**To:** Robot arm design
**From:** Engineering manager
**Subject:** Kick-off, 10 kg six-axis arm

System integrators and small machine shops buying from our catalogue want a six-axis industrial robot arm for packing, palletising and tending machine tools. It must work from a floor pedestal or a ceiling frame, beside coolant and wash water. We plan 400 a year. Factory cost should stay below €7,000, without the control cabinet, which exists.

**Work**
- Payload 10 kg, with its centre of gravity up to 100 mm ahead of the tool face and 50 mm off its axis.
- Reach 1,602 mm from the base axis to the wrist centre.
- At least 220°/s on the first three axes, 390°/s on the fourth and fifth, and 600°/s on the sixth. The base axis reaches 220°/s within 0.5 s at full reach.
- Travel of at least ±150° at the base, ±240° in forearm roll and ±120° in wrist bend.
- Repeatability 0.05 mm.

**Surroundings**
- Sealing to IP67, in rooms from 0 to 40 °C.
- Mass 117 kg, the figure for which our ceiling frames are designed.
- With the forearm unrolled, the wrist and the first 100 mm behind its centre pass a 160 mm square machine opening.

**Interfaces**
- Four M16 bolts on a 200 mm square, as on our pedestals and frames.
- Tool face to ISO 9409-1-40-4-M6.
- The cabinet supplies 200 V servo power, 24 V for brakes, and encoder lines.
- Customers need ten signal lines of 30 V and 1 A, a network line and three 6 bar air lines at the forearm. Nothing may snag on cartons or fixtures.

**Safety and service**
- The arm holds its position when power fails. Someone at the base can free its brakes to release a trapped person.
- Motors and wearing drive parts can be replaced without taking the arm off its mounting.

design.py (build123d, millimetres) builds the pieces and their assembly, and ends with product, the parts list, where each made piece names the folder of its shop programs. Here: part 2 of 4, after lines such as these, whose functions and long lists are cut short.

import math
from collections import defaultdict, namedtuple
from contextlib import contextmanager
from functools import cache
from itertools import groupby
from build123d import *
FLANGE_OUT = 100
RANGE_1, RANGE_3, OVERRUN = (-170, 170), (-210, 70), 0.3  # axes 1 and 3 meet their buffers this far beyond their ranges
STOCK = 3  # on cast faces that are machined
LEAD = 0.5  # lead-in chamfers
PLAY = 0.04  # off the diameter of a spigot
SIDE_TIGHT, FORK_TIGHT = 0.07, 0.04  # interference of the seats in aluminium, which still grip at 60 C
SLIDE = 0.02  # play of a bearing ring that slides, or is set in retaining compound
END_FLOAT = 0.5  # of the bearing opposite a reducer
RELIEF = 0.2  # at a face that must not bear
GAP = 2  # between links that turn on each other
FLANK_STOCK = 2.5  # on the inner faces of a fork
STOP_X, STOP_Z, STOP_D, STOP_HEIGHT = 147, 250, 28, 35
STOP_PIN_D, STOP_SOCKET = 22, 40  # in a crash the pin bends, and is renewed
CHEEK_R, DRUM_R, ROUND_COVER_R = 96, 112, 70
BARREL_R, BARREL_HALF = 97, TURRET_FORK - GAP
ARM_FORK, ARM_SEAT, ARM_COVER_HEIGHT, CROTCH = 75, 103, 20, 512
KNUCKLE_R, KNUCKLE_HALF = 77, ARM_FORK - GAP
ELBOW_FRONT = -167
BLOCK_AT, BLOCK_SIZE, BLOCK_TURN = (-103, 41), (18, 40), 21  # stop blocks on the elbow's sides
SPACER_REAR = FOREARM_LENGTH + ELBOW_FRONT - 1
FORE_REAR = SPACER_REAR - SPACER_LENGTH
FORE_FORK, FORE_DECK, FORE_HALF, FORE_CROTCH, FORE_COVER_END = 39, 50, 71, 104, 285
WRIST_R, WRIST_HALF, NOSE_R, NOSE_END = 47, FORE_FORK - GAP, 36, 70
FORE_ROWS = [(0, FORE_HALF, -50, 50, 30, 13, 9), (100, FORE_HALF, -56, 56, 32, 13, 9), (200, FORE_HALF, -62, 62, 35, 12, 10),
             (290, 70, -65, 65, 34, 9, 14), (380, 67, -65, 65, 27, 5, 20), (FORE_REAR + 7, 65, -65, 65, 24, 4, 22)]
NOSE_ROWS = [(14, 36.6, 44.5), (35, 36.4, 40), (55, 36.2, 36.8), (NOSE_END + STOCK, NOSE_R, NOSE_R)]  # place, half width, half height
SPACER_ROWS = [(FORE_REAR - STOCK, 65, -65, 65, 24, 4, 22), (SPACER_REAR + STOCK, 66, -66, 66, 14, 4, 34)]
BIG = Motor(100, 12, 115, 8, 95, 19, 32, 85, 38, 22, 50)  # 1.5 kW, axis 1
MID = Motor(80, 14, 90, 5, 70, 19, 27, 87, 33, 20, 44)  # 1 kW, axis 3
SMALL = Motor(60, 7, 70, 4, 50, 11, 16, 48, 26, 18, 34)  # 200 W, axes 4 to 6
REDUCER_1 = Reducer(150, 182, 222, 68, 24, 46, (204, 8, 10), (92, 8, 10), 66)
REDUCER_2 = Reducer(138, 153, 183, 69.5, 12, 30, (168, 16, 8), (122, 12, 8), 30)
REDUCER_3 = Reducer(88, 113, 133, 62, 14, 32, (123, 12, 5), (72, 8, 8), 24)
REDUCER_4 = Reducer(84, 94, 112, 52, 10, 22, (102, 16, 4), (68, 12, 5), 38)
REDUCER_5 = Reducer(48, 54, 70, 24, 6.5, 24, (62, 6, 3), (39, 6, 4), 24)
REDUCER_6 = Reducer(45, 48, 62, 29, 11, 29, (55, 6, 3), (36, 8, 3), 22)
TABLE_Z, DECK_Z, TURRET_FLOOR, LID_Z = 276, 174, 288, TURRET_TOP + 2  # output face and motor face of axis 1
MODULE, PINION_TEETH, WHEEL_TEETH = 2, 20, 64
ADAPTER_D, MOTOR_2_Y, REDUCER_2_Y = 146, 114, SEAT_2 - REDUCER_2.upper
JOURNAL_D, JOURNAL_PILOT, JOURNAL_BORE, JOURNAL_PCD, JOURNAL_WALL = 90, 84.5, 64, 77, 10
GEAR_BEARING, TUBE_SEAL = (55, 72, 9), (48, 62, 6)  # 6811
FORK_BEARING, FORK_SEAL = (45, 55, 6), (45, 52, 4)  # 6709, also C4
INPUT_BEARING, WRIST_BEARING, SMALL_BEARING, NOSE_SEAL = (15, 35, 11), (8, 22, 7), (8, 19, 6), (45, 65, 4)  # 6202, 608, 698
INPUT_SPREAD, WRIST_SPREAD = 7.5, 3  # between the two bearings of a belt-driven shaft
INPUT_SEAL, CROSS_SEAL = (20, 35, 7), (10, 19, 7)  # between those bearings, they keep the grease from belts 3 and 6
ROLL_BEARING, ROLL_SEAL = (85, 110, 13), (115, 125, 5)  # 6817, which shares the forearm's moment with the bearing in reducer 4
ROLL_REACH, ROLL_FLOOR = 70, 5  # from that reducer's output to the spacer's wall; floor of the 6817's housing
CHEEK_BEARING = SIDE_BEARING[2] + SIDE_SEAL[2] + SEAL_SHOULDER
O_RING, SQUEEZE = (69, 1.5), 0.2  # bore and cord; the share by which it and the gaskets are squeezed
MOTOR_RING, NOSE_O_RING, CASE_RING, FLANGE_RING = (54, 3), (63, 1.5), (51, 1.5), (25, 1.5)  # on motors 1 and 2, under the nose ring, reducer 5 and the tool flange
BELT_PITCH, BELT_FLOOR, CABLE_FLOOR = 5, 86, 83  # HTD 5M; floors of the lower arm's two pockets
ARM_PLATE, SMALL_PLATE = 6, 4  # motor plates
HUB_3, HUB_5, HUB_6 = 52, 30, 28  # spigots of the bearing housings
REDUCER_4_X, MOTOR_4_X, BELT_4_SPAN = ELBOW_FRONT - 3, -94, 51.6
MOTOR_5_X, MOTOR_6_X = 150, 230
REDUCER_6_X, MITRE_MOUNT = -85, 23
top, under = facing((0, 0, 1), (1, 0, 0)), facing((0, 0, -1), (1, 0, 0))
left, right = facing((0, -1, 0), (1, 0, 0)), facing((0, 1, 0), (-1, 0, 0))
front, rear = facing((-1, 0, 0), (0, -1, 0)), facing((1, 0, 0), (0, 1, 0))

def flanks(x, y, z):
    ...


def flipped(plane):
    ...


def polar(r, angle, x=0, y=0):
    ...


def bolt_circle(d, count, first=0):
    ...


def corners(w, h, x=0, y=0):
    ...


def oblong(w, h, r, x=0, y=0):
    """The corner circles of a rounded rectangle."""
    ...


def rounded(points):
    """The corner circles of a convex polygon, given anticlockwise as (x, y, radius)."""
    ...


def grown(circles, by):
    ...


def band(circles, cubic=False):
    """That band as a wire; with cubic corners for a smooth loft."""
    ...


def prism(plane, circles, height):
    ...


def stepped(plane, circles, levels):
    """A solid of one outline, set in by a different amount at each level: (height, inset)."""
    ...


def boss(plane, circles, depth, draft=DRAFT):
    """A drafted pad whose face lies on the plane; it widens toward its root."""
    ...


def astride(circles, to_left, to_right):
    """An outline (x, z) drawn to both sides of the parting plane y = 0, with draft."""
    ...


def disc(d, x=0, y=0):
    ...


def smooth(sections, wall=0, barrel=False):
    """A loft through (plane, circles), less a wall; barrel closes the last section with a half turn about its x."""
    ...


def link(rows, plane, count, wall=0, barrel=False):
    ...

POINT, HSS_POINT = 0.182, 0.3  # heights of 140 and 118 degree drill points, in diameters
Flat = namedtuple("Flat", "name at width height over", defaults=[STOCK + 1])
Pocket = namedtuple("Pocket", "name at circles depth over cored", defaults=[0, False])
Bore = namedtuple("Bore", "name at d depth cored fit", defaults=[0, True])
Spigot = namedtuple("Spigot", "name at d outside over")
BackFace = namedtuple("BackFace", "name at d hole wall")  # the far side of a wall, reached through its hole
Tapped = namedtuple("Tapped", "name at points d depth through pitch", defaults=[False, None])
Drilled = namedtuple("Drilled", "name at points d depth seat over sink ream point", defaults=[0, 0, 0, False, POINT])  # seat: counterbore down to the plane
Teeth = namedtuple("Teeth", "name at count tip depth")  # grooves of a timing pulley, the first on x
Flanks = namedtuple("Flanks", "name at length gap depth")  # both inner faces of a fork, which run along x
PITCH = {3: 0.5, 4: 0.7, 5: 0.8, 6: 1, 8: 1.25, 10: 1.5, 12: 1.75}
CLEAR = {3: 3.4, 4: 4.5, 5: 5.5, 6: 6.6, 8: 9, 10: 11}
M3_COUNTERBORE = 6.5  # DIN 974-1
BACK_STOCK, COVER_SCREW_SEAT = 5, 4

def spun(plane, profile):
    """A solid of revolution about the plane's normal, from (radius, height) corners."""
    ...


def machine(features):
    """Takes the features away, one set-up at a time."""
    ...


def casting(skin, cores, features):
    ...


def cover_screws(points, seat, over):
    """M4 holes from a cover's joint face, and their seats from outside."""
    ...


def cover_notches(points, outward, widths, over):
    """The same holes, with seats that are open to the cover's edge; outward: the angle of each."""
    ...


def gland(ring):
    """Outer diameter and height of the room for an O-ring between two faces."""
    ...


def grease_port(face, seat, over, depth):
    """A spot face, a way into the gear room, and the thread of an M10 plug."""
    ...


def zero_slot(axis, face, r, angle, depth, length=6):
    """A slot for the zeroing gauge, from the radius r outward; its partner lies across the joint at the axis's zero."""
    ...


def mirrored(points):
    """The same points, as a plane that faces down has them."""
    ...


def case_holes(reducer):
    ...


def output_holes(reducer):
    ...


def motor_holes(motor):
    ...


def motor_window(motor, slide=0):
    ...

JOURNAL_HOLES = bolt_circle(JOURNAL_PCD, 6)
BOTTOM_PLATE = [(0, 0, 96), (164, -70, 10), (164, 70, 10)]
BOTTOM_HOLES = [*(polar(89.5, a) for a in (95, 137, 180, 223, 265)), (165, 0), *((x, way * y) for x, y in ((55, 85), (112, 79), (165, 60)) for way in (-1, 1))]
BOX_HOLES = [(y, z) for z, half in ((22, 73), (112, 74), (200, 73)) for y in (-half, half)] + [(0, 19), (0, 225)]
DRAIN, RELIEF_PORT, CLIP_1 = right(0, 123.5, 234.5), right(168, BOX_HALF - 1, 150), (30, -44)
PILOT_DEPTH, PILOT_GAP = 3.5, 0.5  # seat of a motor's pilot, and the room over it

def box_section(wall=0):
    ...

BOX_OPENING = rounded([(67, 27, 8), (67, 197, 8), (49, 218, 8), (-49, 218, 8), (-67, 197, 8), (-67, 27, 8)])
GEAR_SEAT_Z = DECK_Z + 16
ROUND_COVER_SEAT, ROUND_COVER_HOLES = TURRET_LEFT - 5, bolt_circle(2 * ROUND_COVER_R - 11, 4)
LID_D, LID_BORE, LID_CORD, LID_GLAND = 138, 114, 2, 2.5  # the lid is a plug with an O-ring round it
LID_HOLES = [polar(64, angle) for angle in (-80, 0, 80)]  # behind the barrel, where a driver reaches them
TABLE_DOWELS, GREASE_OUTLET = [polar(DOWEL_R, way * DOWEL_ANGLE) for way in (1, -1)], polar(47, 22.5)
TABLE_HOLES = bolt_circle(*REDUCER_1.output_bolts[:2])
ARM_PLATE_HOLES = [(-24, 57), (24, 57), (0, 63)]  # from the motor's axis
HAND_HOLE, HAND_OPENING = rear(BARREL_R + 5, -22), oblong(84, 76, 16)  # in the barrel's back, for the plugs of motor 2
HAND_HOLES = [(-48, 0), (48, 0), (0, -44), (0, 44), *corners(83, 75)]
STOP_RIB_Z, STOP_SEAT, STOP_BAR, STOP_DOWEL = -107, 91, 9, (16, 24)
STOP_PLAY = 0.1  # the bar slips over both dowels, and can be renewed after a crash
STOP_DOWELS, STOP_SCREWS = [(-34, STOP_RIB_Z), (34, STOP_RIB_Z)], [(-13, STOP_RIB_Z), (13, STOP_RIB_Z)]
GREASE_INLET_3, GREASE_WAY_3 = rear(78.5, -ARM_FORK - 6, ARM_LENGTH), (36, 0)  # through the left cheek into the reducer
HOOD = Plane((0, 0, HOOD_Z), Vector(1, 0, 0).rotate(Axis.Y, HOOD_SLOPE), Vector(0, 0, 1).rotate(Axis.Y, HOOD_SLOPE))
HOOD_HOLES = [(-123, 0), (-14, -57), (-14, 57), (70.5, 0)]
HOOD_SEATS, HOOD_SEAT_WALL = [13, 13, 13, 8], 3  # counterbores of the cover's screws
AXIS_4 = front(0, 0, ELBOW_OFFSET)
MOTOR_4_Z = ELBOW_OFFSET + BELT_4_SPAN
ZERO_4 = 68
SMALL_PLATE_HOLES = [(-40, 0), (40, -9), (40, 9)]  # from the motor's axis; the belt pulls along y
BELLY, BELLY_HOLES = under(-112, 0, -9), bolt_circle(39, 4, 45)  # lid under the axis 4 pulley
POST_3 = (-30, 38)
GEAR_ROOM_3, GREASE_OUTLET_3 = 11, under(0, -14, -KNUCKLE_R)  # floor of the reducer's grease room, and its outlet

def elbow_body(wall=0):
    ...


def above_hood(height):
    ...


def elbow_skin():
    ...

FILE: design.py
@cache
def elbow_cores():
    with BuildPart() as room:
        add(elbow_body(6))
        add(prism(front(-132), oblong(200, 400, 5), 60), mode=Mode.SUBTRACT)
        add(prism(left(y=KNUCKLE_HALF - JOURNAL_WALL - STOCK), disc(2 * KNUCKLE_R - 12), 100))
        for metal in ([prism(left(y=-27), disc(2 * KNUCKLE_R - 2), 60)], [stepped(right(y=5 - GEAR_ROOM_3), disc(REDUCER_3.case + 11), [(-24, -1), (-4, 0), (0, 3)])],
                      [prism(left(y=5.5 - GEAR_ROOM_3), oblong(22, 24, 3, 0, -66), 26)], [prism(BELLY.offset(10), disc(56), -20)],
                      [prism(rear(-110, y, MOTOR_4_Z), oblong(36, 36, 4), 15) for y in (-51, 51)],
                      [prism(HOOD.offset(-16), disc(15, *p), 40) for p in HOOD_HOLES]):
            add(metal, mode=Mode.SUBTRACT)
        add(above_hood(12), mode=Mode.SUBTRACT)
        add(spun(left(), [(0, -85), (29, -85), (29, -40), (0, -40)]))
        add(spun(AXIS_4, [(0, 120), (44, 120), (44, 151), (54, 151), (54, 180), (0, 180)]))
    return [room.part, spun(left(), [(0, GEAR_ROOM_3 + 2), (53, GEAR_ROOM_3 + 2), (53, 47), (64, 47), (64, 85), (0, 85)])]


SEAT_3, SEAT_4 = ARM_FORK + 1 - REDUCER_3.lower, -REDUCER_4_X - REDUCER_4.lower
ELBOW_CUTS = [
    Flat("right face", right(0, KNUCKLE_HALF), 2 * KNUCKLE_R + 6, 2 * KNUCKLE_R + 6),
    Bore("journal pilot", right(0, KNUCKLE_HALF), JOURNAL_PILOT, 2, 56),
    Bore("cable way", right(0, KNUCKLE_HALF - 2), JOURNAL_BORE, 12, 56, False),
    BackFace("post seat", right(0, KNUCKLE_HALF - JOURNAL_WALL), 111, JOURNAL_BORE, JOURNAL_WALL),
    Tapped("journal", right(0, KNUCKLE_HALF - 2), JOURNAL_HOLES, 5, 8, True),
    Drilled("harness post", right(0, KNUCKLE_HALF - 5.5), [(-POST_3[0], POST_3[1])], CLEAR[5], JOURNAL_WALL - 5, 9, 5.5),
    zero_slot(3, right(0, KNUCKLE_HALF), KNUCKLE_R - 3, 180, 8),
    Flat("left face", left(0, -KNUCKLE_HALF), 2 * KNUCKLE_R + 6, 2 * KNUCKLE_R + 6),
    Bore("flange room", left(0, -KNUCKLE_HALF), REDUCER_3.flange + 2, KNUCKLE_HALF - SEAT_3, 104, False),
    Bore("reducer seat", left(0, -SEAT_3), REDUCER_3.case, SEAT_3 - GEAR_ROOM_3),
    Tapped("axis 3 reducer", left(0, -SEAT_3), case_holes(REDUCER_3), 5, 13.5),
    Flat("front face", front(ELBOW_FRONT, 0, 61), 140, 152),
    Bore("flange room", AXIS_4.offset(-ELBOW_FRONT), ROLL_SEAL[0] + 0.1, -ELBOW_FRONT - SEAT_4, 86),
    Bore("reducer seat", AXIS_4.offset(SEAT_4), REDUCER_4.case, 17, 86),
    Tapped("axis 4 reducer", AXIS_4.offset(SEAT_4), case_holes(REDUCER_4), 4, 10),
    zero_slot(4, AXIS_4.offset(-ELBOW_FRONT), ZERO_4, 90, 10, 10),
    Pocket("motor plate seat", top(MOTOR_4_X - SMALL_PLATE + 7, 0, MOTOR_4_Z - 20), oblong(14, 106, 6.5), 0, 39, True),
    Tapped("motor plate", rear(MOTOR_4_X - SMALL_PLATE, 0, MOTOR_4_Z), [(-y, z) for y, z in SMALL_PLATE_HOLES], 4, 10, True),
    Pocket("lid seat", BELLY, disc(50), 0, 9),
    Bore("hand hole", BELLY, 30, 11, fit=False),
    Tapped("lid", BELLY, BELLY_HOLES, 3, 6.5),
    *grease_port(GREASE_OUTLET_3, 15, 3, 22),
    Flat("cover joint", HOOD.shift_origin(HOOD.from_local_coords((-30, 0))), 230, 134),
    Tapped("cover", HOOD, HOOD_HOLES, 4, 10),
]


def make_elbow_housing():
    return casting(elbow_skin(), elbow_cores(), ELBOW_CUTS)


def elbow_cover_skin():
    return HOOD.to_local_coords(elbow_body()).split(top(z=-STOCK))


def elbow_cover_cores():
    with BuildPart() as room:
        add(elbow_body(4))
        add([boss(flipped(HOOD).offset(6), disc(seat + 2 * HOOD_SEAT_WALL, -x, y), 70, 2) for (x, y), seat in zip(HOOD_HOLES, HOOD_SEATS)], mode=Mode.SUBTRACT)
    return [HOOD.to_local_coords(room.part).split(top(z=-STOCK - 1))]


ELBOW_COVER_CUTS = [Flat("joint face", under(-30), 232, 136), *cover_screws(HOOD_HOLES[:3], HOOD_SEATS[0], 42), *cover_screws(HOOD_HOLES[3:], HOOD_SEATS[3], 42)]


def make_elbow_cover():
    return casting(elbow_cover_skin(), elbow_cover_cores(), ELBOW_COVER_CUTS)


# ---------------------------------------------------------------- Spacer and forearm
FORE_SPIGOT, FORE_FLANGE, CROTCH_WALL, DECK_WALL = 84, 12, 12, 9
# Four tie rods stand in the spacer and guide the forearm on; their nuts lie in the wrist fork
FORE_HOLES, FORE_DOWEL, ROD_LENGTH, ROD_THREADS, NUT_SEAT = [(-28, 40), (28, 40), (-22, -43.5), (22, -43.5)], (0, 52), 398, (13, 20), FORE_CROTCH + 1.5
ROD_BEAM, ROD_BEAM_Z = 14, 33  # two beams from deck to deck back the nuts, which are tightened to 11 Nm: depth and inner face
SPACER_WALL, SPACER_SEAT = 12, SPACER_REAR - ROLL_REACH  # the wall that is bolted to the roll hub, and its rear face
HUB_HEADS = 7  # the heads of its bolts are sunk this deep, out of the harness's way
FORE_COVER_HOLES = [(-42, 0), (278, 0), *((x, way * z) for x, z in ((27, 43.5), (108, 48), (188, 53), (276, 56)) for way in (-1, 1))]
FORE_COVER_NOTCHES, FORE_NOTCH_WIDTHS = [180, 0, *(-93, 93) * 4], [8.5, 16, *[8.5] * 8]
FORE_COVER_TAPS = [(44, -13), (44, 13)]
PULLEY_RELIEF, PULLEY_GAP = 42, 1.5  # clearance cuts inside the cover, which need not clean up: diameter, and room over each pulley
SOCKET_X, SOCKET_Y, SOCKET_Z, AIR_Z = 195, 12.5, 64, 65.5
AIR_X, AIR_PORTS = 267, [(0, 8), (-20, 6), (20, 6)]  # place across the forearm and tube size
TIE_X, TIE_Z = 324, -13  # finger on a cross bar, to which the harness is tied


def spacer_skin():
    block = rounded([(SPACER_REAR - 26, 62, 0.5), (SPACER_REAR + STOCK - 0.5, 62, 0.5), (SPACER_REAR + STOCK - 0.5, 75, 1), (SPACER_REAR - 8, 75, 2)])  # zero block of axis 4
    return link(SPACER_ROWS, rear(), 2) + astride(block, 12, 12)


def spacer_cores():
    """The room round the roll bearing and, ahead of the wall, a smooth round chamber in which the harness's coil turns"""
    flange, wall = FORE_REAR + 20, SPACER_SEAT - SPACER_WALL - HUB_HEADS
    with BuildPart() as room:
        add(link(SPACER_ROWS, rear(), 2, 5))
        add(prism(rear(SPACER_SEAT + STOCK), disc(200), ROLL_REACH - STOCK - ROLL_SEAL[2] - 4), mode=Mode.INTERSECT)
        with BuildSketch() as half:
            Polygon((FORE_REAR - 10, 0), (SPACER_REAR + 10, 0), (SPACER_REAR + 10, 56), (SPACER_SEAT + 10, 56), (SPACER_SEAT + 10, 22),
                    (wall, 22), (wall, 60), (flange, 60), (flange, 39), (FORE_REAR - 10, 39), align=None)
            fillet(half.vertices().group_by(Axis.Y)[-1], 12)
            fillet([half.vertices().sort_by_distance(corner)[0] for corner in ((flange, 39, 0), (wall, 22, 0))], 8)
        revolve(axis=Axis.X)
    return [room.part]


SPACER_CUTS = [
    Flat("front face", front(FORE_REAR), 136, 136),
    Bore("forearm pilot", front(FORE_REAR), FORE_SPIGOT, 20, 76),
    Tapped("forearm", front(FORE_REAR), FORE_HOLES, 8, 15),
    Drilled("dowel", front(FORE_REAR), [FORE_DOWEL], 6, 8, ream=True),
    Drilled("bolt seats", front(SPACER_SEAT - SPACER_WALL), output_holes(REDUCER_4), 0, 0, 11, HUB_HEADS + 1),
    Flat("rear face", rear(SPACER_REAR, 0, 4), 138, 148),
    Bore("room for the bearing housing", rear(SPACER_REAR), ROLL_SEAL[0] + 3, 10, 100, False),
    Bore("seal seat", rear(SPACER_REAR), *ROLL_SEAL[1:], ROLL_SEAL[0] + 3),
    Bore("wall", rear(SPACER_SEAT + STOCK + 1), ROLL_SEAL[0] + 3, STOCK + 1, 42, False),
    Bore("hub pilot", rear(SPACER_SEAT), ROLL_BEARING[0], 2, 42),
    zero_slot(4, rear(SPACER_REAR), ZERO_4, 90, 8),
]
HUB_HOLES = [Drilled("reducer bolts", front(SPACER_SEAT - SPACER_WALL), output_holes(REDUCER_4), CLEAR[5], SPACER_WALL - 1, point=HSS_POINT)]


def make_spacer():
    return casting(spacer_skin(), spacer_cores(), SPACER_CUTS + HUB_HOLES)


def fore_body(wall=0):
    return link(FORE_ROWS[::-1], rear(), 12, wall, barrel=True)


def cover_rooms(deck, end):
    return [prism(side, oblong(end + 80, 180, 5), 40) for side in flanks((end - 80) / 2, deck, 0)]


@cache
def fore_skin():
    with BuildPart() as skin:
        add(fore_body())
        add([stepped(side, oblong(400, 180, 5), [(0, 1), (30, 0)]) for side in flanks(FORE_COVER_END - 202, FORE_DECK + STOCK, 0)], mode=Mode.SUBTRACT)
        add(astride(oblong(26, 14, 3, SOCKET_X, SOCKET_Z - 4), 25, 25))
        add(astride(oblong(22, 10, 3, AIR_X, AIR_Z - 2), 31, 31))
        add(astride(oblong(14, 10, 3, 151, 57), 22, 22))  # equipment pad
    return skin.part


@cache
def fore_cores():
    with BuildPart() as room:
        add(fore_body(5))
        add(prism(rear(FORE_CROTCH + CROTCH_WALL), disc(220), FORE_REAR - FORE_FLANGE - FORE_CROTCH - CROTCH_WALL), mode=Mode.INTERSECT)
        add(cover_rooms(FORE_DECK - DECK_WALL, FORE_COVER_END + 8), mode=Mode.SUBTRACT)
        add([prism(side, disc(13), 20) for x, z in FORE_COVER_HOLES[1:] if x > 100 for side in flanks(x, 34, z)], mode=Mode.SUBTRACT)
        add([prism(left(FORE_CROTCH + CROTCH_WALL, FORE_DECK, way * (ROD_BEAM_Z + 15)), oblong(2 * ROD_BEAM, 30, 3), 2 * FORE_DECK) for way in (-1, 1)], mode=Mode.SUBTRACT)
        add([prism(left(x, 65), grown(motor_window(SMALL), -STOCK), 130) for x in (MOTOR_5_X, MOTOR_6_X)])
        add(prism(rear(FORE_REAR - 30), disc(66), 45))
        for metal in (prism(left(TIE_X + 14, 70, TIE_Z - 0.5), disc(9), 140), prism(rear(TIE_X - 8, 0, TIE_Z), disc(7), 22)):
            add(metal, mode=Mode.SUBTRACT)
    stock = [prism(side, oblong(130, 150, 5), 10) for side in flanks(-13, FORE_FORK - FLANK_STOCK, 0)]
    return [prism(left(y=FORE_FORK), oblong(170, 140, 5, FORE_CROTCH - 85), 2 * FORE_FORK) - stock, room.part]


def deck_cuts(side):
    """Cover joint, motor windows and cover screws, alike on both sides."""
    way = side.x_dir.X
    return [Pocket("cover end", side, oblong(24, 170, 11, way * (FORE_COVER_END - 12)), 0, 22, True),
            Pocket("cover joint", side, oblong(380, 200, 33, way * (FORE_COVER_END - 195)), 0, STOCK + 1),
            *(Pocket("motor window", side, oblong(SMALL.side + 6, SMALL.side + 3, 8.5, way * x), 10, 0, True) for x in (MOTOR_5_X, MOTOR_6_X)),
            Tapped("cover on the fork", side, [(way * x, z) for x, z in FORE_COVER_HOLES if x < FORE_CROTCH], 4, FORE_DECK - FORE_FORK + FLANK_STOCK, True),
            Tapped("cover", side, [(way * x, z) for x, z in FORE_COVER_HOLES if x > FORE_CROTCH], 4, 11)]


def wrist_motor_plane(axis):
    """The flange face of a wrist motor; its y points to the elbow."""
    return Plane((MOTOR_5_X, -FORE_DECK, 0), (0, 0, -1), (0, -1, 0)) if axis == 5 else Plane((MOTOR_6_X, FORE_DECK, 0), (0, 0, 1), (0, 1, 0))


FORE_CUTS = [
    *deck_cuts(right(0, FORE_DECK)),
    Tapped("motor plate", wrist_motor_plane(6), SMALL_PLATE_HOLES, 4, 9, True),
    Bore("bearing seat", right(0, FORE_DECK), FORK_BEARING[1] - FORK_TIGHT, FORK_BEARING[2]),
    Bore("seal seat", right(0, FORE_DECK - FORK_BEARING[2]), *FORK_SEAL[1:]),
    Bore("seal shoulder", right(0, FORE_DECK - FORK_BEARING[2] - FORK_SEAL[2]), 48, 4, fit=False),
    *deck_cuts(left(0, -FORE_DECK)),
    Tapped("motor plate", wrist_motor_plane(5), SMALL_PLATE_HOLES, 4, 9, True),
    Bore("housing pilot", left(0, -FORE_DECK), HUB_5, 12),
    Drilled("reducer bolts", left(0, -FORE_DECK), output_holes(REDUCER_5), CLEAR[4], 12),
    BackFace("reducer face", left(0, -FORE_FORK - 1), 50, HUB_5, FORE_DECK - FORE_FORK - 1),
    Flat("spigot face", rear(FORE_REAR + 4), 136, 136),
    Spigot("spigot", rear(FORE_REAR), FORE_SPIGOT - PLAY, 180, 4),
    Bore("cable way", rear(FORE_REAR + 4), 76, 20, 64),
    Drilled("tie rods", rear(FORE_REAR), FORE_HOLES, CLEAR[8], FORE_FLANGE + 1),
    Drilled("dowel", rear(FORE_REAR), [FORE_DOWEL], 6, 8.5, ream=True),
    Drilled("nut seats", front(NUT_SEAT), FORE_HOLES, 0, 0, 18, STOCK),
    *(Flanks("inner faces of the fork", side, 136, 2 * FORE_FORK, 56) for side in (top(z=55), under(z=-55))),
    zero_slot(5, top(z=50), FORE_FORK - 4, 90, 4),
    Pocket("socket pad", top(SOCKET_X, 0, SOCKET_Z), oblong(34, 58, 8.5), 0, STOCK + 1),
    Pocket("air pad", top(AIR_X, 0, AIR_Z), oblong(30, 70, 8.5), 0, STOCK + 1),
    Tapped("sockets", top(SOCKET_X, 0, SOCKET_Z), [(0, -SOCKET_Y), (0, SOCKET_Y)], 16, 9, True, 1.5),
    Tapped("air ports", top(z=AIR_Z), [(AIR_X, y) for y, _ in AIR_PORTS], 14, 7, True, 1),
]
CROTCH_HOLES = [Drilled("tie rods", front(NUT_SEAT), FORE_HOLES, 8.5, CROTCH_WALL + ROD_BEAM + 1, point=HSS_POINT)]


def make_forearm():
    return casting(fore_skin(), fore_cores(), FORE_CUTS + CROTCH_HOLES)


def fore_cover_skin():
    with BuildPart() as skin:
        add(left(0, -FORE_DECK).to_local_coords(fore_body()))
        add(boss(top(z=30), oblong(400, 180, 5, FORE_COVER_END - 201.5), 30 + STOCK), mode=Mode.INTERSECT)
    return skin.part


def fore_cover_cores():
    with BuildPart() as room:
        add(left(0, -FORE_DECK).to_local_coords(fore_body(3.6)))
        add(boss(top(z=30), oblong(400, 180, 5, FORE_COVER_END - 205.5), 36, 2), mode=Mode.INTERSECT)
        add([boss(under(z=-7), disc(width + 4, x, -z), 36, 2) for (x, z), width in zip(FORE_COVER_HOLES, FORE_NOTCH_WIDTHS)], mode=Mode.SUBTRACT)
    return [room.part]


FORE_COVER_CUTS = [
    Flat("joint face", under(117), 344, 134),
    *(Pocket("pulley relief", under(x, 0, SMALL.shaft_length + PULLEY_GAP), disc(PULLEY_RELIEF), 0, STOCK) for x in (0, MOTOR_5_X, MOTOR_6_X)),
    *cover_notches(FORE_COVER_HOLES, FORE_COVER_NOTCHES, FORE_NOTCH_WIDTHS, 18),
    Tapped("equipment", top(z=FORE_HALF - FORE_DECK + 0.2), FORE_COVER_TAPS, 4, 4, True),
]


def make_forearm_cover():
    return casting(fore_cover_skin(), fore_cover_cores(), FORE_COVER_CUTS)


# ---------------------------------------------------------------- Wrist body
SEAT_5, SEAT_6 = FORE_FORK + 1 - REDUCER_5.lower, -REDUCER_6_X - REDUCER_6.lower
CARTRIDGE_HOLES = bolt_circle(36, 4, 45)
NOSE_GLAND = gland(NOSE_O_RING)[1] - RELIEF
# Grease goes from the rear plug past the mitre gears to the axis 6 reducer, and out by the top plug
WRIST_PORTS, GREASE_WAY_6 = (rear(WRIST_R - 2), top(-36, 0, 37.5)), 18.5


def wrist_skin():
    with BuildPart() as skin:
        add(astride(disc(2 * WRIST_R), WRIST_HALF + STOCK, WRIST_HALF + STOCK))
        add(smooth([(front(-x), oblong(2 * wide, 2 * high, wide - 0.5)) for x, wide, high in NOSE_ROWS]))
    return skin.part


def wrist_cores():
    return [spun(left(), [(0, -50), (12, -50), (12, SEAT_5 + STOCK), (32, SEAT_5 + STOCK), (32, 50), (0, 50)]),
            spun(front(), [(0, 0), (11, 0), (11, SEAT_6 + STOCK), (28, SEAT_6 + STOCK), (28, 80), (0, 80)])]


WRIST_CUTS = [
    Flat("right face", right(0, WRIST_HALF), 100, 100),
    Bore("cartridge pilot", right(0, WRIST_HALF), HUB_5, WRIST_HALF + SEAT_5 + 4, 22),
    Tapped("cartridge", right(0, WRIST_HALF), CARTRIDGE_HOLES, 3, 10),
    Flat("left face", left(0, -WRIST_HALF), 100, 100),
    Bore("reducer seat", left(0, -WRIST_HALF), REDUCER_5.flange, WRIST_HALF - SEAT_5, 28),
    Tapped("axis 5 reducer", left(0, -SEAT_5), case_holes(REDUCER_5), 3, 8.5),
    Flat("nose", front(-NOSE_END), 84, 84),
    Bore("O-ring seat", front(-NOSE_END), gland(NOSE_O_RING)[0], NOSE_GLAND, 20, False),
    Bore("reducer seat", front(NOSE_GLAND - NOSE_END), REDUCER_6.flange, NOSE_END - NOSE_GLAND - SEAT_6, 20),
    Bore("cartridge flange", front(-SEAT_6), 48.4, 3, 20, False),
    Bore("cartridge pilot", front(3 - SEAT_6), HUB_6, SEAT_6 - 3, 20),
    Tapped("axis 6 reducer", front(-SEAT_6), case_holes(REDUCER_6), 3, 10.5),
    Drilled("grease way to the reducer", front(3 - SEAT_6), [(-GREASE_WAY_6, 0)], 5, 40),
    Drilled("grease way from the reducer", front(3 - SEAT_6), [(0, GREASE_WAY_6)], 5, 16),
    *grease_port(WRIST_PORTS[0], 15, 3, 33),
    *grease_port(WRIST_PORTS[1], 15, 5, 19),
    zero_slot(5, top(z=WRIST_R), WRIST_HALF - 8, 90, 3),
    zero_slot(6, top(z=NOSE_R + 1), NOSE_END - 8, 180, 2.5),
]


def make_wrist_body():
    return casting(wrist_skin(), wrist_cores(), WRIST_CUTS)


# ---------------------------------------------------------------- Turned pieces
# Steps are (diameter, length), from z = 0 upward. Ground seats have no undercut at their shoulders
Turned = namedtuple("Turned", "outside inside cuts cone", defaults=[(), (), ()])  # cone: the step that enters a lip seal, and the length of its lead-in
CONE_SLOPE = 0.57  # under the 30 degrees of ISO 6194


def contour(piece, inside=False):
    """The (radius, z) corners of a row of steps, with every edge that stands out chamfered."""
    steps, way, z, points = piece.inside if inside else piece.outside, -1 if inside else 1, 0, []
    for k, (d, length) in enumerate(steps):
        for end, at, other in ((1, z, k - 1), (-1, z + length, k + 1)):
            fall = way * (d - steps[other][0]) / 2 if 0 <= other < len(steps) else 2
            rise = run = LEAD if min(fall, length) >= 2 else 0.3
            if piece.cone[:1] == (k,) and end == way == 1:
                rise, run = CONE_SLOPE * piece.cone[1], piece.cone[1]
            points += [(d / 2 - way * rise, at), (d / 2, at + end * run)][::end] if fall > 0 else [(d / 2, at)]
        z += length
    return points


def length_of(piece):
    return sum(length for _, length in piece.outside)


def turned(piece):
    with BuildPart() as part:
        with BuildSketch(Plane.XZ):
            Polygon(*contour(piece), *(contour(piece, True)[::-1] or [(0, length_of(piece)), (0, 0)]), align=None)
        revolve()
        machine(piece.cuts)
    return part.part


def shaft_flat(d, z0, z1):
    """A flat for a set screw or a D-bore, 1 deep."""
    return Pocket("flat", rear(d / 2 - 1, 0, (z0 + z1) / 2), oblong(d + 10, z1 - z0, 3.5), 0, 1.2)


def radial(r, z, turn=0):
    return Plane(Rot(0, 0, turn) * rear(r, 0, z).location)


def set_screw_hole(z, outside, bore, d=4, turn=0):
    return Tapped("set screw", radial(outside / 2, z, turn), [(0, 0)], d, (outside - bore) / 2, True)


def gear_outline(teeth, backlash):
    """Involute teeth at 20 degrees, the first on +x."""
    pitch, pressure = MODULE * teeth / 2, math.radians(20)
    base, root, tip = pitch * math.cos(pressure), pitch - 1.25 * MODULE, pitch + MODULE

    def half_angle(r):
        roll = math.acos(min(1, base / r))
        return math.degrees((math.pi * MODULE / 2 - backlash) / (2 * pitch) + math.tan(pressure) - pressure - math.tan(roll) + roll)

    radii, edges = [root + (tip - root) * k / 6 for k in range(7)], []
    for k in range(teeth):
        at, step = 360 * k / teeth, 360 / teeth
        up, down = ([Vector(polar(r, at + way * half_angle(r))) for r in radii[::-way]] for way in (-1, 1))
        edges += [Edge.make_spline(up), Edge.make_three_point_arc(up[-1], polar(tip, at), down[0]), Edge.make_spline(down),
                  Edge.make_three_point_arc(down[-1], polar(root, at + step / 2), polar(root, at + step - half_angle(root)))]
    return Face(Wire(edges))


KEY, KEY_TOP, BACKLASH = 6, 12.3, 0.08  # DIN 6885 key on a 19 shaft

KEYWAYS = {BIG.shaft: (KEY, KEY_TOP), INPUT_BEARING[0]: (5, 9.8)}  # DIN 6885: width and top of the keyway, by bore
INPUT_KEY_Z, INPUT_KEY_LENGTH = 51.3, 12
PINION_HUB, PINION_WIDTH = 16, 12
PINION = Turned([(34, PINION_HUB), (MODULE * (PINION_TEETH + 2), PINION_WIDTH)], [(BIG.shaft, PINION_HUB + PINION_WIDTH)], [set_screw_hole(9, 34, 2 * KEY_TOP)])
ADAPTER_FLOOR, ADAPTER_FACE = MOTOR_2_Y - BARREL_HALF + 3, REDUCER_2_Y - BARREL_HALF + 3
ADAPTER_SEATS = [(BIG.pilot, ADAPTER_FLOOR + PILOT_DEPTH), (gland(MOTOR_RING)[0], gland(MOTOR_RING)[1] - PILOT_GAP)]
ADAPTER = Turned([(ADAPTER_D - PLAY, ADAPTER_FACE + 3)], [*ADAPTER_SEATS, (40, ADAPTER_FACE - sum(length for _, length in ADAPTER_SEATS)), (REDUCER_2.output, 3)], [
    Pocket("motor pocket", under(), motor_window(BIG), ADAPTER_FLOOR, 0, True),
    Tapped("motor", under(z=ADAPTER_FLOOR), motor_holes(BIG), 8, ADAPTER_FACE - ADAPTER_FLOOR, True),
    Drilled("reducer bolts", under(), output_holes(REDUCER_2), CLEAR[8], ADAPTER_FACE + 0.5)])
JOURNAL_SEAT, JOURNAL_LAND = 17, GAP + CHEEK_BEARING + END_FLOAT
JOURNAL = Turned([(JOURNAL_PILOT - PLAY, 2), (JOURNAL_D - SLIDE, JOURNAL_LAND), (97, 2)], [(JOURNAL_BORE, JOURNAL_LAND + 4)],
                 [Drilled("screws", top(z=JOURNAL_SEAT), JOURNAL_HOLES, CLEAR[5], JOURNAL_SEAT + 0.5, 9, 10)], (1, 4))
GLAND, TUBE_LENGTH = O_RING[1] * (1 - SQUEEZE), TABLE_Z - DECK_Z + 5  # the O-ring seals the tube, and presses its flange against the turret
BASE_TUBE = Turned([(TUBE_SEAL[0], TUBE_LENGTH - 3 + RELIEF), (O_RING[0], GLAND - RELIEF), (76 - PLAY, 3 - GLAND)], [(42, TUBE_LENGTH)], cone=(0, 3.1))
TUBE_LINER = Turned([(41.7, TUBE_LENGTH + 3), (55.7, 3 - RELIEF)], [(38, TUBE_LENGTH + 6 - RELIEF)])  # keeps the harness off the steel
ELBOW_TUBE = Turned([(31.5, 80), (55.8, 2.9), (40, 10)], [(28.5, 92.9)])  # the harness bears on its nose, well ahead of the fast shaft
INPUT_STACK, WRIST_STACK = 2 * INPUT_BEARING[2] + INPUT_SPREAD, 2 * WRIST_BEARING[2] + WRIST_SPREAD
HUB_3_SPIGOT, HUB_3_FLANGE, HUB_5_SPIGOT = 19.5, 3, 14
ELBOW_HUB = Turned([(HUB_3 - PLAY, HUB_3_SPIGOT), (90, HUB_3_FLANGE), (46, 8)], [(INPUT_BEARING[1] + SLIDE, INPUT_STACK), (30, 1)],
                   [Drilled("reducer bolts", top(z=HUB_3_SPIGOT + HUB_3_FLANGE), output_holes(REDUCER_3), CLEAR[8], HUB_3_FLANGE + 0.5)])
WRIST_HUB = Turned([(HUB_5 - PLAY, HUB_5_SPIGOT), (51, 4)], [(WRIST_BEARING[1] + SLIDE, WRIST_STACK), (19, 1)],
                   [Drilled("reducer bolts", top(z=HUB_5_SPIGOT + 4), output_holes(REDUCER_5), CLEAR[4], 4.5, sink=9)])
ELBOW_SLEEVE = Turned([(INPUT_SEAL[0], INPUT_SPREAD)], [(INPUT_BEARING[0], INPUT_SPREAD)], cone=(0, 1.7))
WRIST_SLEEVE = Turned([(11.4, WRIST_SPREAD)], [(8.1, WRIST_SPREAD)])
ROLL_END = ROLL_REACH - 3  # of the 6817 and its housing, from the output of reducer 4
ROLL_CUP = ROLL_END + REDUCER_4.upper
ROLL_HOUSING = Turned([(ROLL_SEAL[0], ROLL_CUP)], [(ROLL_BEARING[1] + SLIDE, ROLL_CUP - ROLL_FLOOR), (REDUCER_4.case, ROLL_FLOOR)],
                      [Drilled("reducer bolts", top(z=ROLL_CUP), case_holes(REDUCER_4), CLEAR[4], ROLL_FLOOR + 0.5)], (0, 1.7))
ROLL_HUB = Turned([(92, ROLL_END - ROLL_BEARING[2] + 2), (ROLL_BEARING[0] - SLIDE, ROLL_BEARING[2] + 3)], [(REDUCER_4.output, 2), (56, 3), (48, 4), (56, ROLL_REACH - 7)],
                  [Drilled("reducer bolts", face, output_holes(REDUCER_4), CLEAR[5], ROLL_REACH / 2 + 1) for face in (under(z=2), top(z=ROLL_REACH + 2))])
STOP_WALL = (STOP_D - STOP_PIN_D) / 2  # of the rubber cap
STOP_PIN = Turned([(STOP_PIN_D - PLAY, STOP_SOCKET + STOP_HEIGHT - STOP_WALL)])
CARTRIDGE_BORE = FORE_DECK - MITRE_MOUNT
CROSS_CARTRIDGE = Turned([(HUB_5 - PLAY, WRIST_HALF - MITRE_MOUNT), (FORK_BEARING[0] - SLIDE, FORE_DECK - WRIST_HALF + END_FLOAT), (50, 4 - END_FLOAT)],
                         [(SMALL_BEARING[1] + SLIDE, CARTRIDGE_BORE), (16, 4)],
                         [Drilled("screws", top(z=25), CARTRIDGE_HOLES, CLEAR[3], 11.5, M3_COUNTERBORE, 7)], (1, 3.1))
NOSE_CARTRIDGE = Turned([(HUB_6 - PLAY, SEAT_6 - MITRE_MOUNT - 3), (48, 3)], [(SMALL_BEARING[1] + SLIDE, CARTRIDGE_BORE), (16, 6)],
                        [Drilled("grease ways", top(z=SEAT_6 - MITRE_MOUNT), bolt_circle(2 * GREASE_WAY_6, 12), 6, 3.5)])
BEARING_SPACER = Turned([(18.9, CARTRIDGE_BORE - 2 * SMALL_BEARING[2])], [(16, CARTRIDGE_BORE - 2 * SMALL_BEARING[2])])
ELBOW_SHAFT = Turned([(12 - SLIDE, 18.5), (20, 2), (15 - SLIDE, 43)], cuts=[
    shaft_flat(12, -2, 18.2), Pocket("keyseat", rear(7.5), [(0, INPUT_KEY_Z + 2.5, 2.5), (0, 65, 2.5)], 3, 0, True), Tapped("end screw", top(z=63.5), [(0, 0)], 6, 12)])
WRIST_SHAFT = Turned([(6 - SLIDE, 12.5), (11, 1.5), (8 - SLIDE, 29.5)], cuts=[shaft_flat(6, -2, 12.2), shaft_flat(8, 33, 46)])
CROSS_SHAFT = Turned([(8 - SLIDE, 21.5), (CROSS_SEAL[0], length_of(BEARING_SPACER)), (8 - SLIDE, 19)], cuts=[shaft_flat(8, -2.5, 10.5), shaft_flat(8, 44, 57.5)], cone=(1, 0.9))
NOSE_SHAFT = Turned([(8 - SLIDE, 13.5), (11, 6.5), (8 - SLIDE, 40)], cuts=[shaft_flat(8, -2, 13.5), shaft_flat(8, 48.5, 62), Tapped("end screw", under(), [(0, 0)], 4, 10)])
NOSE_RING = Turned([(2 * NOSE_R, 14 - RELIEF)], [(REDUCER_6.flange, 4 - RELIEF), (REDUCER_6.case + 0.4, 3), (REDUCER_6.flange, 3), NOSE_SEAL[1:]],
                   [Drilled("reducer bolts", top(z=7 - RELIEF), case_holes(REDUCER_6), CLEAR[3], 3.5)])
LID_SPIGOT, LID_FLANGE = 6, 3
TURRET_LID = Turned([(LID_BORE, LID_SPIGOT), (LID_D, LID_FLANGE)], cuts=[Drilled("screws", top(z=LID_SPIGOT + LID_FLANGE), LID_HOLES, CLEAR[4], LID_FLANGE + 0.5)])
TIE_ROD = Turned([(8, ROD_LENGTH)])
# ISO 9409-1-40-4-M6
TOOL_FLANGE = Turned([(REDUCER_6.bore - PLAY, 2), (62, 7), (50, FLANGE_OUT + REDUCER_6_X - 7)], cuts=[
    Bore("pilot", top(z=17), 25, 6), Tapped("tool", top(z=17), bolt_circle(40, 4, 45), 6, 11), Drilled("dowel", top(z=17), [(0, 20)], 6, 8, ream=True),
    Drilled("screws", top(z=8), output_holes(REDUCER_6), CLEAR[3], 6.5, M3_COUNTERBORE, 10), zero_slot(6, top(z=9), 27, 90, 2.5, 3)])

# hub and nose: plain steps before the rim and after the teeth; screws: size and lengths of two set screws, a quarter turn apart; recess: for an end screw
Pulley = namedtuple("Pulley", "teeth bore width screws hub nose recess", defaults=[(), (), ()])
PULLEY_RIM = 1
MOTOR_3_PULLEY, INPUT_3_PULLEY = Pulley(40, MID.shaft, 15, (4, 5, 8), [(36, 7.5)]), Pulley(50, INPUT_BEARING[0], 15, (), (), [(21, 2)], [(24, 4)])
SMALL_PULLEY, INPUT_4_PULLEY = Pulley(20, SMALL.shaft, 10.5, (3, 6, 6)), Pulley(32, REDUCER_4.bore, 10.5, (3, 4, 3))
WRIST_PULLEY = Pulley(20, SMALL_BEARING[0], 10.5, (3, 6, 6), [(11, 1.5)])


def tip_radius(pulley):
    return round(pulley.teeth * BELT_PITCH / math.tau - 0.57, 2)


def tooth_start(pulley):
    return sum(length for _, length in pulley.hub) + PULLEY_RIM


def screw_height(pulley):
    """Set screws lie in the hub of a keyed pulley, or else in the floors of two grooves, where they cut no tooth."""
    return pulley.hub[0][1] / 2 if pulley.bore in KEYWAYS else tooth_start(pulley) + pulley.width / 2


def pulley_blank(pulley):
    """One rim to a pulley; a belt's two pulleys face each other."""
    r = tip_radius(pulley)
    outside = [*pulley.hub, (round(2 * r + 5), PULLEY_RIM), (2 * r, pulley.width), *pulley.nose]
    bore = pulley.bore, sum(length for _, length in outside) - sum(length for _, length in pulley.recess)
    taps = [set_screw_hole(screw_height(pulley), pulley.hub[0][0] if pulley.bore in KEYWAYS else 2 * r, pulley.bore, pulley.screws[0], turn) for turn in (0, 90) if pulley.screws]
    return Turned(outside, [*pulley.recess, bore], [*taps, Teeth("HTD 5M grooves", top(z=tooth_start(pulley) + pulley.width), pulley.teeth, r, pulley.width)])


def keyed_pulley(pulley):
    blank, (width, reach) = pulley_blank(pulley), KEYWAYS[pulley.bore]
    with BuildPart() as part:
        add(turned(blank))
        Box(reach, width, length_of(blank), align=(Align.MIN, Align.CENTER, Align.MIN), mode=Mode.SUBTRACT)
    return part.part


def make_pinion():
    with BuildPart() as pinion:
        add(turned(PINION))
        extrude(gear_outline(PINION_TEETH, BACKLASH), length_of(PINION), dir=(0, 0, 1), mode=Mode.INTERSECT)
        Box(KEY_TOP, KEY, length_of(PINION), align=(Align.MIN, Align.CENTER, Align.MIN), mode=Mode.SUBTRACT)
    return pinion.part


def make_tube_liner():
    return turned(TUBE_LINER)


def make_motor_adapter():
    return turned(ADAPTER)


def make_journal():
    return turned(JOURNAL)


def make_base_cable_tube():
    return turned(BASE_TUBE)


def make_elbow_cable_tube():
    return turned(ELBOW_TUBE)


def make_elbow_bearing_housing():
    return turned(ELBOW_HUB)


def make_wrist_bearing_housing():
    return turned(WRIST_HUB)


def make_cross_cartridge():
    return turned(CROSS_CARTRIDGE)


def make_nose_cartridge():
    return turned(NOSE_CARTRIDGE)


def make_bearing_spacer():
    return turned(BEARING_SPACER)


def make_elbow_sleeve():
    return turned(ELBOW_SLEEVE)


def make_wrist_sleeve():
    return turned(WRIST_SLEEVE)


def make_roll_bearing_housing():
    return turned(ROLL_HOUSING)


def make_roll_hub():
    return turned(ROLL_HUB)


def make_stop_pin():
    return turned(STOP_PIN)


def make_stop_buffer():
    """A moulded rubber cap on the stop pin."""
    r, pin, roof = STOP_D / 2, STOP_PIN_D / 2, STOP_HEIGHT - STOP_WALL
    with BuildPart() as cap:
        with BuildSketch(Plane.XZ):
            Polygon((pin + 0.3, 0), (r + 5, 0), (r + 4.8, 10), (r, 13), (r - 0.2, roof - 1), (pin, STOP_HEIGHT), (0, STOP_HEIGHT), (0, roof), (pin, roof), align=None)
        revolve()
    return cap.part


def make_turret_lid():
    return turned(TURRET_LID)


def make_tie_rod():
    return turned(TIE_ROD)


def make_elbow_shaft():
    return turned(ELBOW_SHAFT)


def make_wrist_shaft():
    return turned(WRIST_SHAFT)


def make_cross_shaft():
    return turned(CROSS_SHAFT)


def make_nose_shaft():
    return turned(NOSE_SHAFT)


def make_nose_ring():
    return turned(NOSE_RING)


def make_tool_flange():
    return turned(TOOL_FLANGE)


def make_arm_motor_pulley():
    return keyed_pulley(MOTOR_3_PULLEY)


def make_elbow_pulley():
    return keyed_pulley(INPUT_3_PULLEY)


def make_small_motor_pulley():
    return turned(pulley_blank(SMALL_PULLEY))


def make_roll_pulley():
    return turned(pulley_blank(INPUT_4_PULLEY))


def make_wrist_pulley():
    return turned(pulley_blank(WRIST_PULLEY))


# ---------------------------------------------------------------- Sheet pieces
Sheet = namedtuple("Sheet", "outline thickness windows cuts", defaults=[(), ()])


def cut_sheet(piece):
    with BuildPart() as part:
        with BuildSketch():
            add(Face(band(piece.outline)))
            for window in piece.windows:
                add(Face(band(window)), mode=Mode.SUBTRACT)
        extrude(amount=piece.thickness)
        machine(piece.cuts)
    return part.part


def holes(points, d):
    return [disc(d, *p) for p in points]


def motor_plate(outline, thickness, motor, screws, size):
    """Slots let the motor shift to tension its belt."""
    slots = [[(x, y - 1.5, CLEAR[size] / 2), (x, y + 1.5, CLEAR[size] / 2)] for x, y in screws]
    return Sheet(outline, thickness, [disc(motor.pilot + 0.4), *slots], [Tapped("motor", top(z=thickness), motor_holes(motor), motor.screw, thickness, True)])


GASKET, PANEL = 1, 6
GASKET_GAP = GASKET * (1 - SQUEEZE)
PLUG_Z, BOARD_Z, BUTTON_ROW, BUTTON_PITCH = 58, 180, 13, 17
BUTTON_Z, BUTTON_RECESS, EARTH_SPOT = BOARD_Z + BUTTON_ROW, 1.5, 0.3
PLUG_HOLES, BUTTON_HOLES = corners(103, 32, 0, PLUG_Z), corners(56, 34, 0, BUTTON_Z)
HATCH_AT, HATCH_SIZE, HATCH_SCREWS, BATTERY_HOLES = (30, 126), (52, 58, 5), (62, 68), [(-19.5, 0), (19.5, 0)]
BOARD_SIZE, BOARD_HOLES, BOARD_STANDOFF = (106, 48, 1.6), [*corners(96, 38), (0, -0.5)], 10
BASE_AIR, PURGE_PORT, EARTH_HOLE = [(-52, 96), (-52, 118), (-52, 140)], (-22, 140), (60, PLUG_Z)
BASE_SOCKETS = {"User socket": (-22, 117), "Network socket": (-22, 93)}
BUTTON_WINDOW = oblong(4 * BUTTON_PITCH + 14, 14, 4, 0, BUTTON_Z)
BOTTOM_SHEET = Sheet(BOTTOM_PLATE, 3, (), [Drilled("screws", top(z=3), BOTTOM_HOLES, CLEAR[4], 4, sink=9), Drilled("clip stud", top(z=3), [(CLIP_1[0], -CLIP_1[1])], 5, 4)])
PANEL_GASKET = Sheet(box_section(), GASKET, [BOX_OPENING, *holes(BOX_HOLES, CLEAR[4])])
PANEL_SHEET = Sheet(box_section(), PANEL, [oblong(83, 36, 3, 0, PLUG_Z), BUTTON_WINDOW, oblong(*HATCH_SIZE, *HATCH_AT), *holes(BOX_HOLES, CLEAR[4])], [
    Tapped("connector, covers and earth", top(z=PANEL), [*PLUG_HOLES, *BUTTON_HOLES, *corners(*HATCH_SCREWS, *HATCH_AT), EARTH_HOLE], 4, PANEL, True),
    Drilled("standoffs", top(0, BOARD_Z, PANEL), BOARD_HOLES, 4.2, PANEL + 1),
    Tapped("air ports", top(z=PANEL), [*BASE_AIR, PURGE_PORT], 14, PANEL, True, 1), Tapped("sockets", top(z=PANEL), list(BASE_SOCKETS.values()), 16, PANEL, True, 1.5),
    Drilled("bare spot for the earth wire", under(z=EARTH_SPOT), mirrored([EARTH_HOLE]), 0, 0, 12, EARTH_SPOT)])
# The button cover is unscrewed to free a brake by hand. It is drawn down on the plate, and squeezes a narrow gasket in its recess by a quarter.
BUTTON_COVER = Sheet(oblong(104, 46, 5, 0, BUTTON_Z), PANEL, (), [
    Pocket("gasket recess", under(y=2 * BUTTON_Z), grown(BUTTON_WINDOW, 4.3), BUTTON_RECESS),
    Drilled("screws", top(z=COVER_SCREW_SEAT), BUTTON_HOLES, CLEAR[4], COVER_SCREW_SEAT + 0.5, 8, PANEL - COVER_SCREW_SEAT)])
BUTTON_GASKET = Sheet(grown(BUTTON_WINDOW, 4), 2, [grown(BUTTON_WINDOW, 1)])
BATTERY_LID = Sheet(oblong(76, 82, 5), PANEL, holes(corners(*HATCH_SCREWS), CLEAR[4]), [Tapped("battery", top(z=PANEL), BATTERY_HOLES, 4, PANEL, True)])
BATTERY_GASKET = Sheet(BATTERY_LID.outline, GASKET, [oblong(*HATCH_SIZE), *BATTERY_LID.windows])
BARREL_LID = Sheet(grown(HAND_OPENING, 11.5), 3, holes(HAND_HOLES, CLEAR[4]))
BELLY_LID = Sheet(disc(49), 3, (), [Drilled("screws", top(z=3), BELLY_HOLES, CLEAR[3], 4, sink=6.8)])
ROUND_COVER = Sheet(disc(2 * ROUND_COVER_R - 1), 6, (), [Drilled("screws", top(z=6), ROUND_COVER_HOLES, CLEAR[4], 7), Drilled("screw heads", top(z=2), ROUND_COVER_HOLES, 0, 0, 13, 5)])
ARM_MOTOR_PLATE = motor_plate(oblong(80, 113, 8, 0, 17), ARM_PLATE, MID, ARM_PLATE_HOLES, 5)
SMALL_MOTOR_PLATE = motor_plate([(25, -25, 5), (40, -10, 6), (40, 10, 6), (25, 25, 5), (-25, 25, 5), (-40, 2, 6), (-40, -2, 6), (-25, -25, 5)], SMALL_PLATE, SMALL, SMALL_PLATE_HOLES, 4)
ELBOW_BUFFER = Sheet(oblong(22, STOP_BAR, 1), 2)


def stop_face(limit):
    """The end of the stop bar, seen from axis 3, on whose buffer the elbow's block lands flat."""
    way = math.copysign(1, limit)
    turn = limit + way * OVERRUN
    toward = Vector(0, way).rotate(Axis.Z, turn - BLOCK_TURN)
    at = Vector(*BLOCK_AT, STOP_BAR / 2).rotate(Axis.Z, turn) - toward * (BLOCK_SIZE[1] / 2 + ELBOW_BUFFER.thickness + RELIEF)
    return Plane(at, toward.rotate(Axis.Z, 90), toward)


STOP_FACES = [stop_face(limit) for limit in RANGE_3]
ELBOW_STOP = Sheet(rounded([*((*tuple(face.from_local_coords((x, 0)))[:2], 1) for face in STOP_FACES for x in (-12, 12)), (-46, STOP_RIB_Z - 16, 5), (40, STOP_RIB_Z - 16, 5)]), 10, (), [
    Flat("joint face", top(0, STOP_RIB_Z, STOP_BAR), 140, 44, 1),
    Drilled("dowels", top(z=STOP_BAR), STOP_DOWELS, STOP_DOWEL[0] + STOP_PLAY, STOP_BAR + 1, ream=True), Tapped("screws", top(z=STOP_BAR), STOP_SCREWS, 8, STOP_BAR, True)])


def make_elbow_stop():
    return cut_sheet(ELBOW_STOP)


def make_elbow_buffer():
    return cut_sheet(ELBOW_BUFFER)


def make_button_gasket():
    return cut_sheet(BUTTON_GASKET)


def make_bottom_plate():
    return cut_sheet(BOTTOM_SHEET)


def make_connector_gasket():
    return cut_sheet(PANEL_GASKET)


def make_connector_plate():
    return cut_sheet(PANEL_SHEET)


def make_button_cover():
    return cut_sheet(BUTTON_COVER)


def make_battery_lid():
    return cut_sheet(BATTERY_LID)


def make_battery_gasket():
    return cut_sheet(BATTERY_GASKET)


def make_barrel_lid():
    return cut_sheet(BARREL_LID)


def make_elbow_lid():
    return cut_sheet(BELLY_LID)


def make_round_cover():
    return cut_sheet(ROUND_COVER)


def make_arm_motor_plate():
    return cut_sheet(ARM_MOTOR_PLATE)


def make_small_motor_plate():
    return cut_sheet(SMALL_MOTOR_PLATE)


def make_brake_board():
    return cut_sheet(Sheet(oblong(*BOARD_SIZE[:2], 2), BOARD_SIZE[2], holes(BOARD_HOLES, 3.2)))


# ---------------------------------------------------------------- Bought pieces
def thread(plane, point, d, length, male=False, pitch=None):
    return {"male": male, "d": d, "pitch": pitch or PITCH[d], "from": plane.from_local_coords(point), "to": plane.from_local_coords((*point, -length))}


def rod(d, z0, z1, x=0, y=0):
    return prism(top(z=z0), disc(d, x, y), z1 - z0)


def d_rod(d, z0, z1):
    return rod(d, z0, z1).split(front(round(d) / 2 - 1 + (d - round(d)) / 2))


def key(z0, z1, reach=KEY_TOP - 0.3):
    """It bears on its flanks, and has room over its back."""
    return Solid.make_box(reach, KEY, z1 - z0, top(0, -KEY / 2, z0))


def shaped(*solids, less=()):
    with BuildPart() as part:
        add(solids)
        for solid in less:
            add(solid, mode=Mode.SUBTRACT)
    return part.part


def hexagon(across, z0, z1):
    return Solid.extrude(Face(Wire.make_polygon([(*p, z0) for p in bolt_circle(across / math.cos(math.pi / 6), 6)])), (0, 0, z1 - z0))


HEAD = {3: 5.5, 4: 7, 5: 8.5, 6: 10, 8: 13, 10: 16}
HEX_KEY = {3: 2.5, 4: 3, 5: 4, 6: 5, 8: 6, 10: 8}


def make_cap_screw(d, length):
    r, head = d / 2, HEAD[d] / 2
    return shaped(spun(top(), [(0, -length), (r - 0.4, -length), (r, 0.4 - length), (r, 0), (head, 0), (head, 0.9 * d), (head - 0.09 * d, d), (0, d)]), less=[hexagon(HEX_KEY[d], 0.45 * d, d)])


def make_sunk_screw(d, length):
    r = d / 2
    return shaped(spun(top(), [(0, -length), (r - 0.4, -length), (r, 0.4 - length), (r, -0.62 * d), (1.12 * d, 0), (0, 0)]), less=[hexagon(0.63 * d, -0.44 * d, 0)])


def make_set_screw(d, length):
    return shaped(spun(top(), [(0, -length), (d / 2 - 0.4, -length), (d / 2, 0.4 - length), (d / 2, 0), (0, 0)]), less=[hexagon(d / 2, -0.39 * length, 0)])


def motor_frame(motor, z0, z1):
    """The square frame, with its corners cut away for the screws."""
    across = motor.pcd - HEAD[motor.screw] - 1.5
    return prism(top(z=z0), oblong(motor.side, motor.side, 1), z1 - z0) & prism(top(z=z0).rotated((0, 0, 45)), oblong(across, across, 1), z1 - z0)


def make_stator(motor):
    """The flange face is z = 0; the shaft points up."""
    flange = motor.side / 10
    return shaped(prism(top(), oblong(motor.side, motor.side, motor.corner), -flange), motor_frame(motor, -motor.stator, -flange), rod(motor.pilot - PLAY, 0, 3),
                  less=[rod(motor.shaft + 0.1, -motor.stator, 3), rod(motor.side * 0.55 + 1, 4.9 - motor.stator, -11.9), *(rod(CLEAR[motor.screw], -flange, 0, *p) for p in motor_holes(motor))])


def make_rotor(motor):
    d, end = motor.shaft - 0.02, motor.shaft_length
    core = rod(d, 4 - motor.stator - motor.brake, 4), rod(motor.side * 0.55, 5 - motor.stator, -12)
    return shaped(*core, rod(d, 4, end), key(6, end - 2), less=[rod(6, end - 14, end)]) if motor is not SMALL else shaped(*core, d_rod(d, 4, end))


def make_brake(motor):
    back = -motor.stator - motor.brake
    return shaped(motor_frame(motor, back, -motor.stator), less=[rod(motor.shaft + 0.1, back + 3, -motor.stator)])


def motor_socket(motor, way):
    """The mouth of the power (-1) or encoder (1) socket; both open toward +y."""
    return Vector(way * motor.cap / 4.4, motor.cap / 2 + 1, -motor.stator - motor.brake - motor.encoder / 2)


def make_encoder(motor):
    back = -motor.stator - motor.brake
    mouths = zip((motor_socket(motor, way) for way in (-1, 1)), ((10.3, 7.3, 9), (13.3, 7.3, 9)) if motor is SMALL else ((16, 16, 3), (16.3, 7.3, 9)))
    return shaped(rod(motor.cap, back - motor.encoder, back), prism(top(z=back), oblong(motor.cap - 2, motor.cap / 2, 2, 0, motor.cap / 4 + 1), -motor.encoder),
                  less=[prism(right(*at), oblong(wide, high, 0.2), -deep) for at, (wide, high, deep) in mouths])


CASE_DROP = {REDUCER_1: 8, REDUCER_2: 4, REDUCER_3: 3, REDUCER_4: 3, REDUCER_5: 2, REDUCER_6: 7}  # of the case under the output face
CLOSED = REDUCER_4, REDUCER_5  # their cases have a back wall
STAGED = REDUCER_3, *CLOSED  # their first stage lies behind the output
HUB_RECESS = {REDUCER_3: (HUB_3, 10), REDUCER_5: (HUB_5, 4.5)}
GREASE_WAYS = {REDUCER_1: (8, GREASE_OUTLET), REDUCER_3: (5, GREASE_WAY_3)}  # through the output


def main_bearing(reducer, play=0):
    r, z = reducer.output / 2, -reducer.length / 2
    return spun(top(), [(r - 1, z - 3 - play), (r + 2 + play, z), (r - 1, z + 3 + play)])


def ring_groove(face, ring):
    outside, depth = gland(ring)
    return prism(face, disc(outside), -depth) - prism(face, disc(ring[0] - 1), -depth)


def make_reducer_case(reducer):
    """The output face is z = 0 and looks up."""
    grooves = [ring_groove(under(z=-reducer.length), CASE_RING)] if reducer is REDUCER_5 else []
    return shaped(rod(reducer.case - PLAY, -reducer.length, -CASE_DROP[reducer]), rod(reducer.flange - PLAY, -reducer.lower, -reducer.upper),
                  less=[rod(reducer.output + 0.1, 1.5 * (reducer in CLOSED) - reducer.length, 0), rod(reducer.bore + 0.06, -reducer.length, 0), main_bearing(reducer, 0.07),
                        *(rod(CLEAR[reducer.case_bolts[2]], -reducer.lower, -reducer.upper, *p) for p in case_holes(reducer)), *grooves])


def output_threads(reducer):
    size = reducer.output_bolts[2]
    return [thread(top(), p, size, 2.5 * size) for p in (TABLE_HOLES if reducer is REDUCER_1 else output_holes(reducer))]


def make_reducer_output(reducer):
    if reducer is REDUCER_2:
        bolts = [rod(d, -reducer.length, z, *p) for p in output_holes(reducer) for d, z in ((CLEAR[8], 0), (13.6, 9 - reducer.length))]
    else:
        bolts = [rod(t["d"], t["to"].Z, 0, t["to"].X, t["to"].Y) for t in output_threads(reducer)]
    recess = [rod(HUB_RECESS[reducer][0], -HUB_RECESS[reducer][1], 0)] if reducer in HUB_RECESS else []
    ways = [rod(GREASE_WAYS[reducer][0], -reducer.length, 0, *GREASE_WAYS[reducer][1])] if reducer in GREASE_WAYS else []
    dowels = [rod(10, -10, 0, *p) for p in TABLE_DOWELS if reducer is REDUCER_1]
    grooves = [ring_groove(top(), FLANGE_RING)] if reducer is REDUCER_6 else []
    return shaped(rod(reducer.output - PLAY, (8 if reducer in STAGED else 1) - reducer.length, 0), main_bearing(reducer),
                  less=[rod(reducer.bore + 0.06, -reducer.length, 0), *recess, *ways, *dowels, *bolts, *grooves])


def make_centre_gear():
    wheel = Solid.extrude(top(z=GEAR_SEAT_Z + 5 - TABLE_Z).rotated((0, 0, 180 / WHEEL_TEETH)) * gear_outline(WHEEL_TEETH, BACKLASH), (0, 0, 11))
    seat = GEAR_SEAT_Z - TABLE_Z
    return shaped(wheel, rod(GEAR_BEARING[0], seat - GEAR_BEARING[2], seat), rod(60, seat, seat + 6), rod(REDUCER_1.bore - 0.02, seat + 15, -36), less=[rod(50, -100, 0)])


def make_shoulder_sun():
    end = REDUCER_2_Y - MOTOR_2_Y - BIG.shaft_length
    return shaped(rod(REDUCER_2.bore - 0.02, end - 24, 6), less=[rod(BIG.shaft, end, 6), key(end, 6, KEY_TOP), rod(CLEAR[6], end - 24, end)])


def input_stage(reducer):
    """In an open reducer, grease passes through it."""
    ways = [rod(20, -reducer.length, 0, *p) for p in bolt_circle(58, 6) if reducer not in CLOSED]
    return shaped(rod(reducer.output - 1, 1.6 - reducer.length, 7.9 - reducer.length), less=ways)
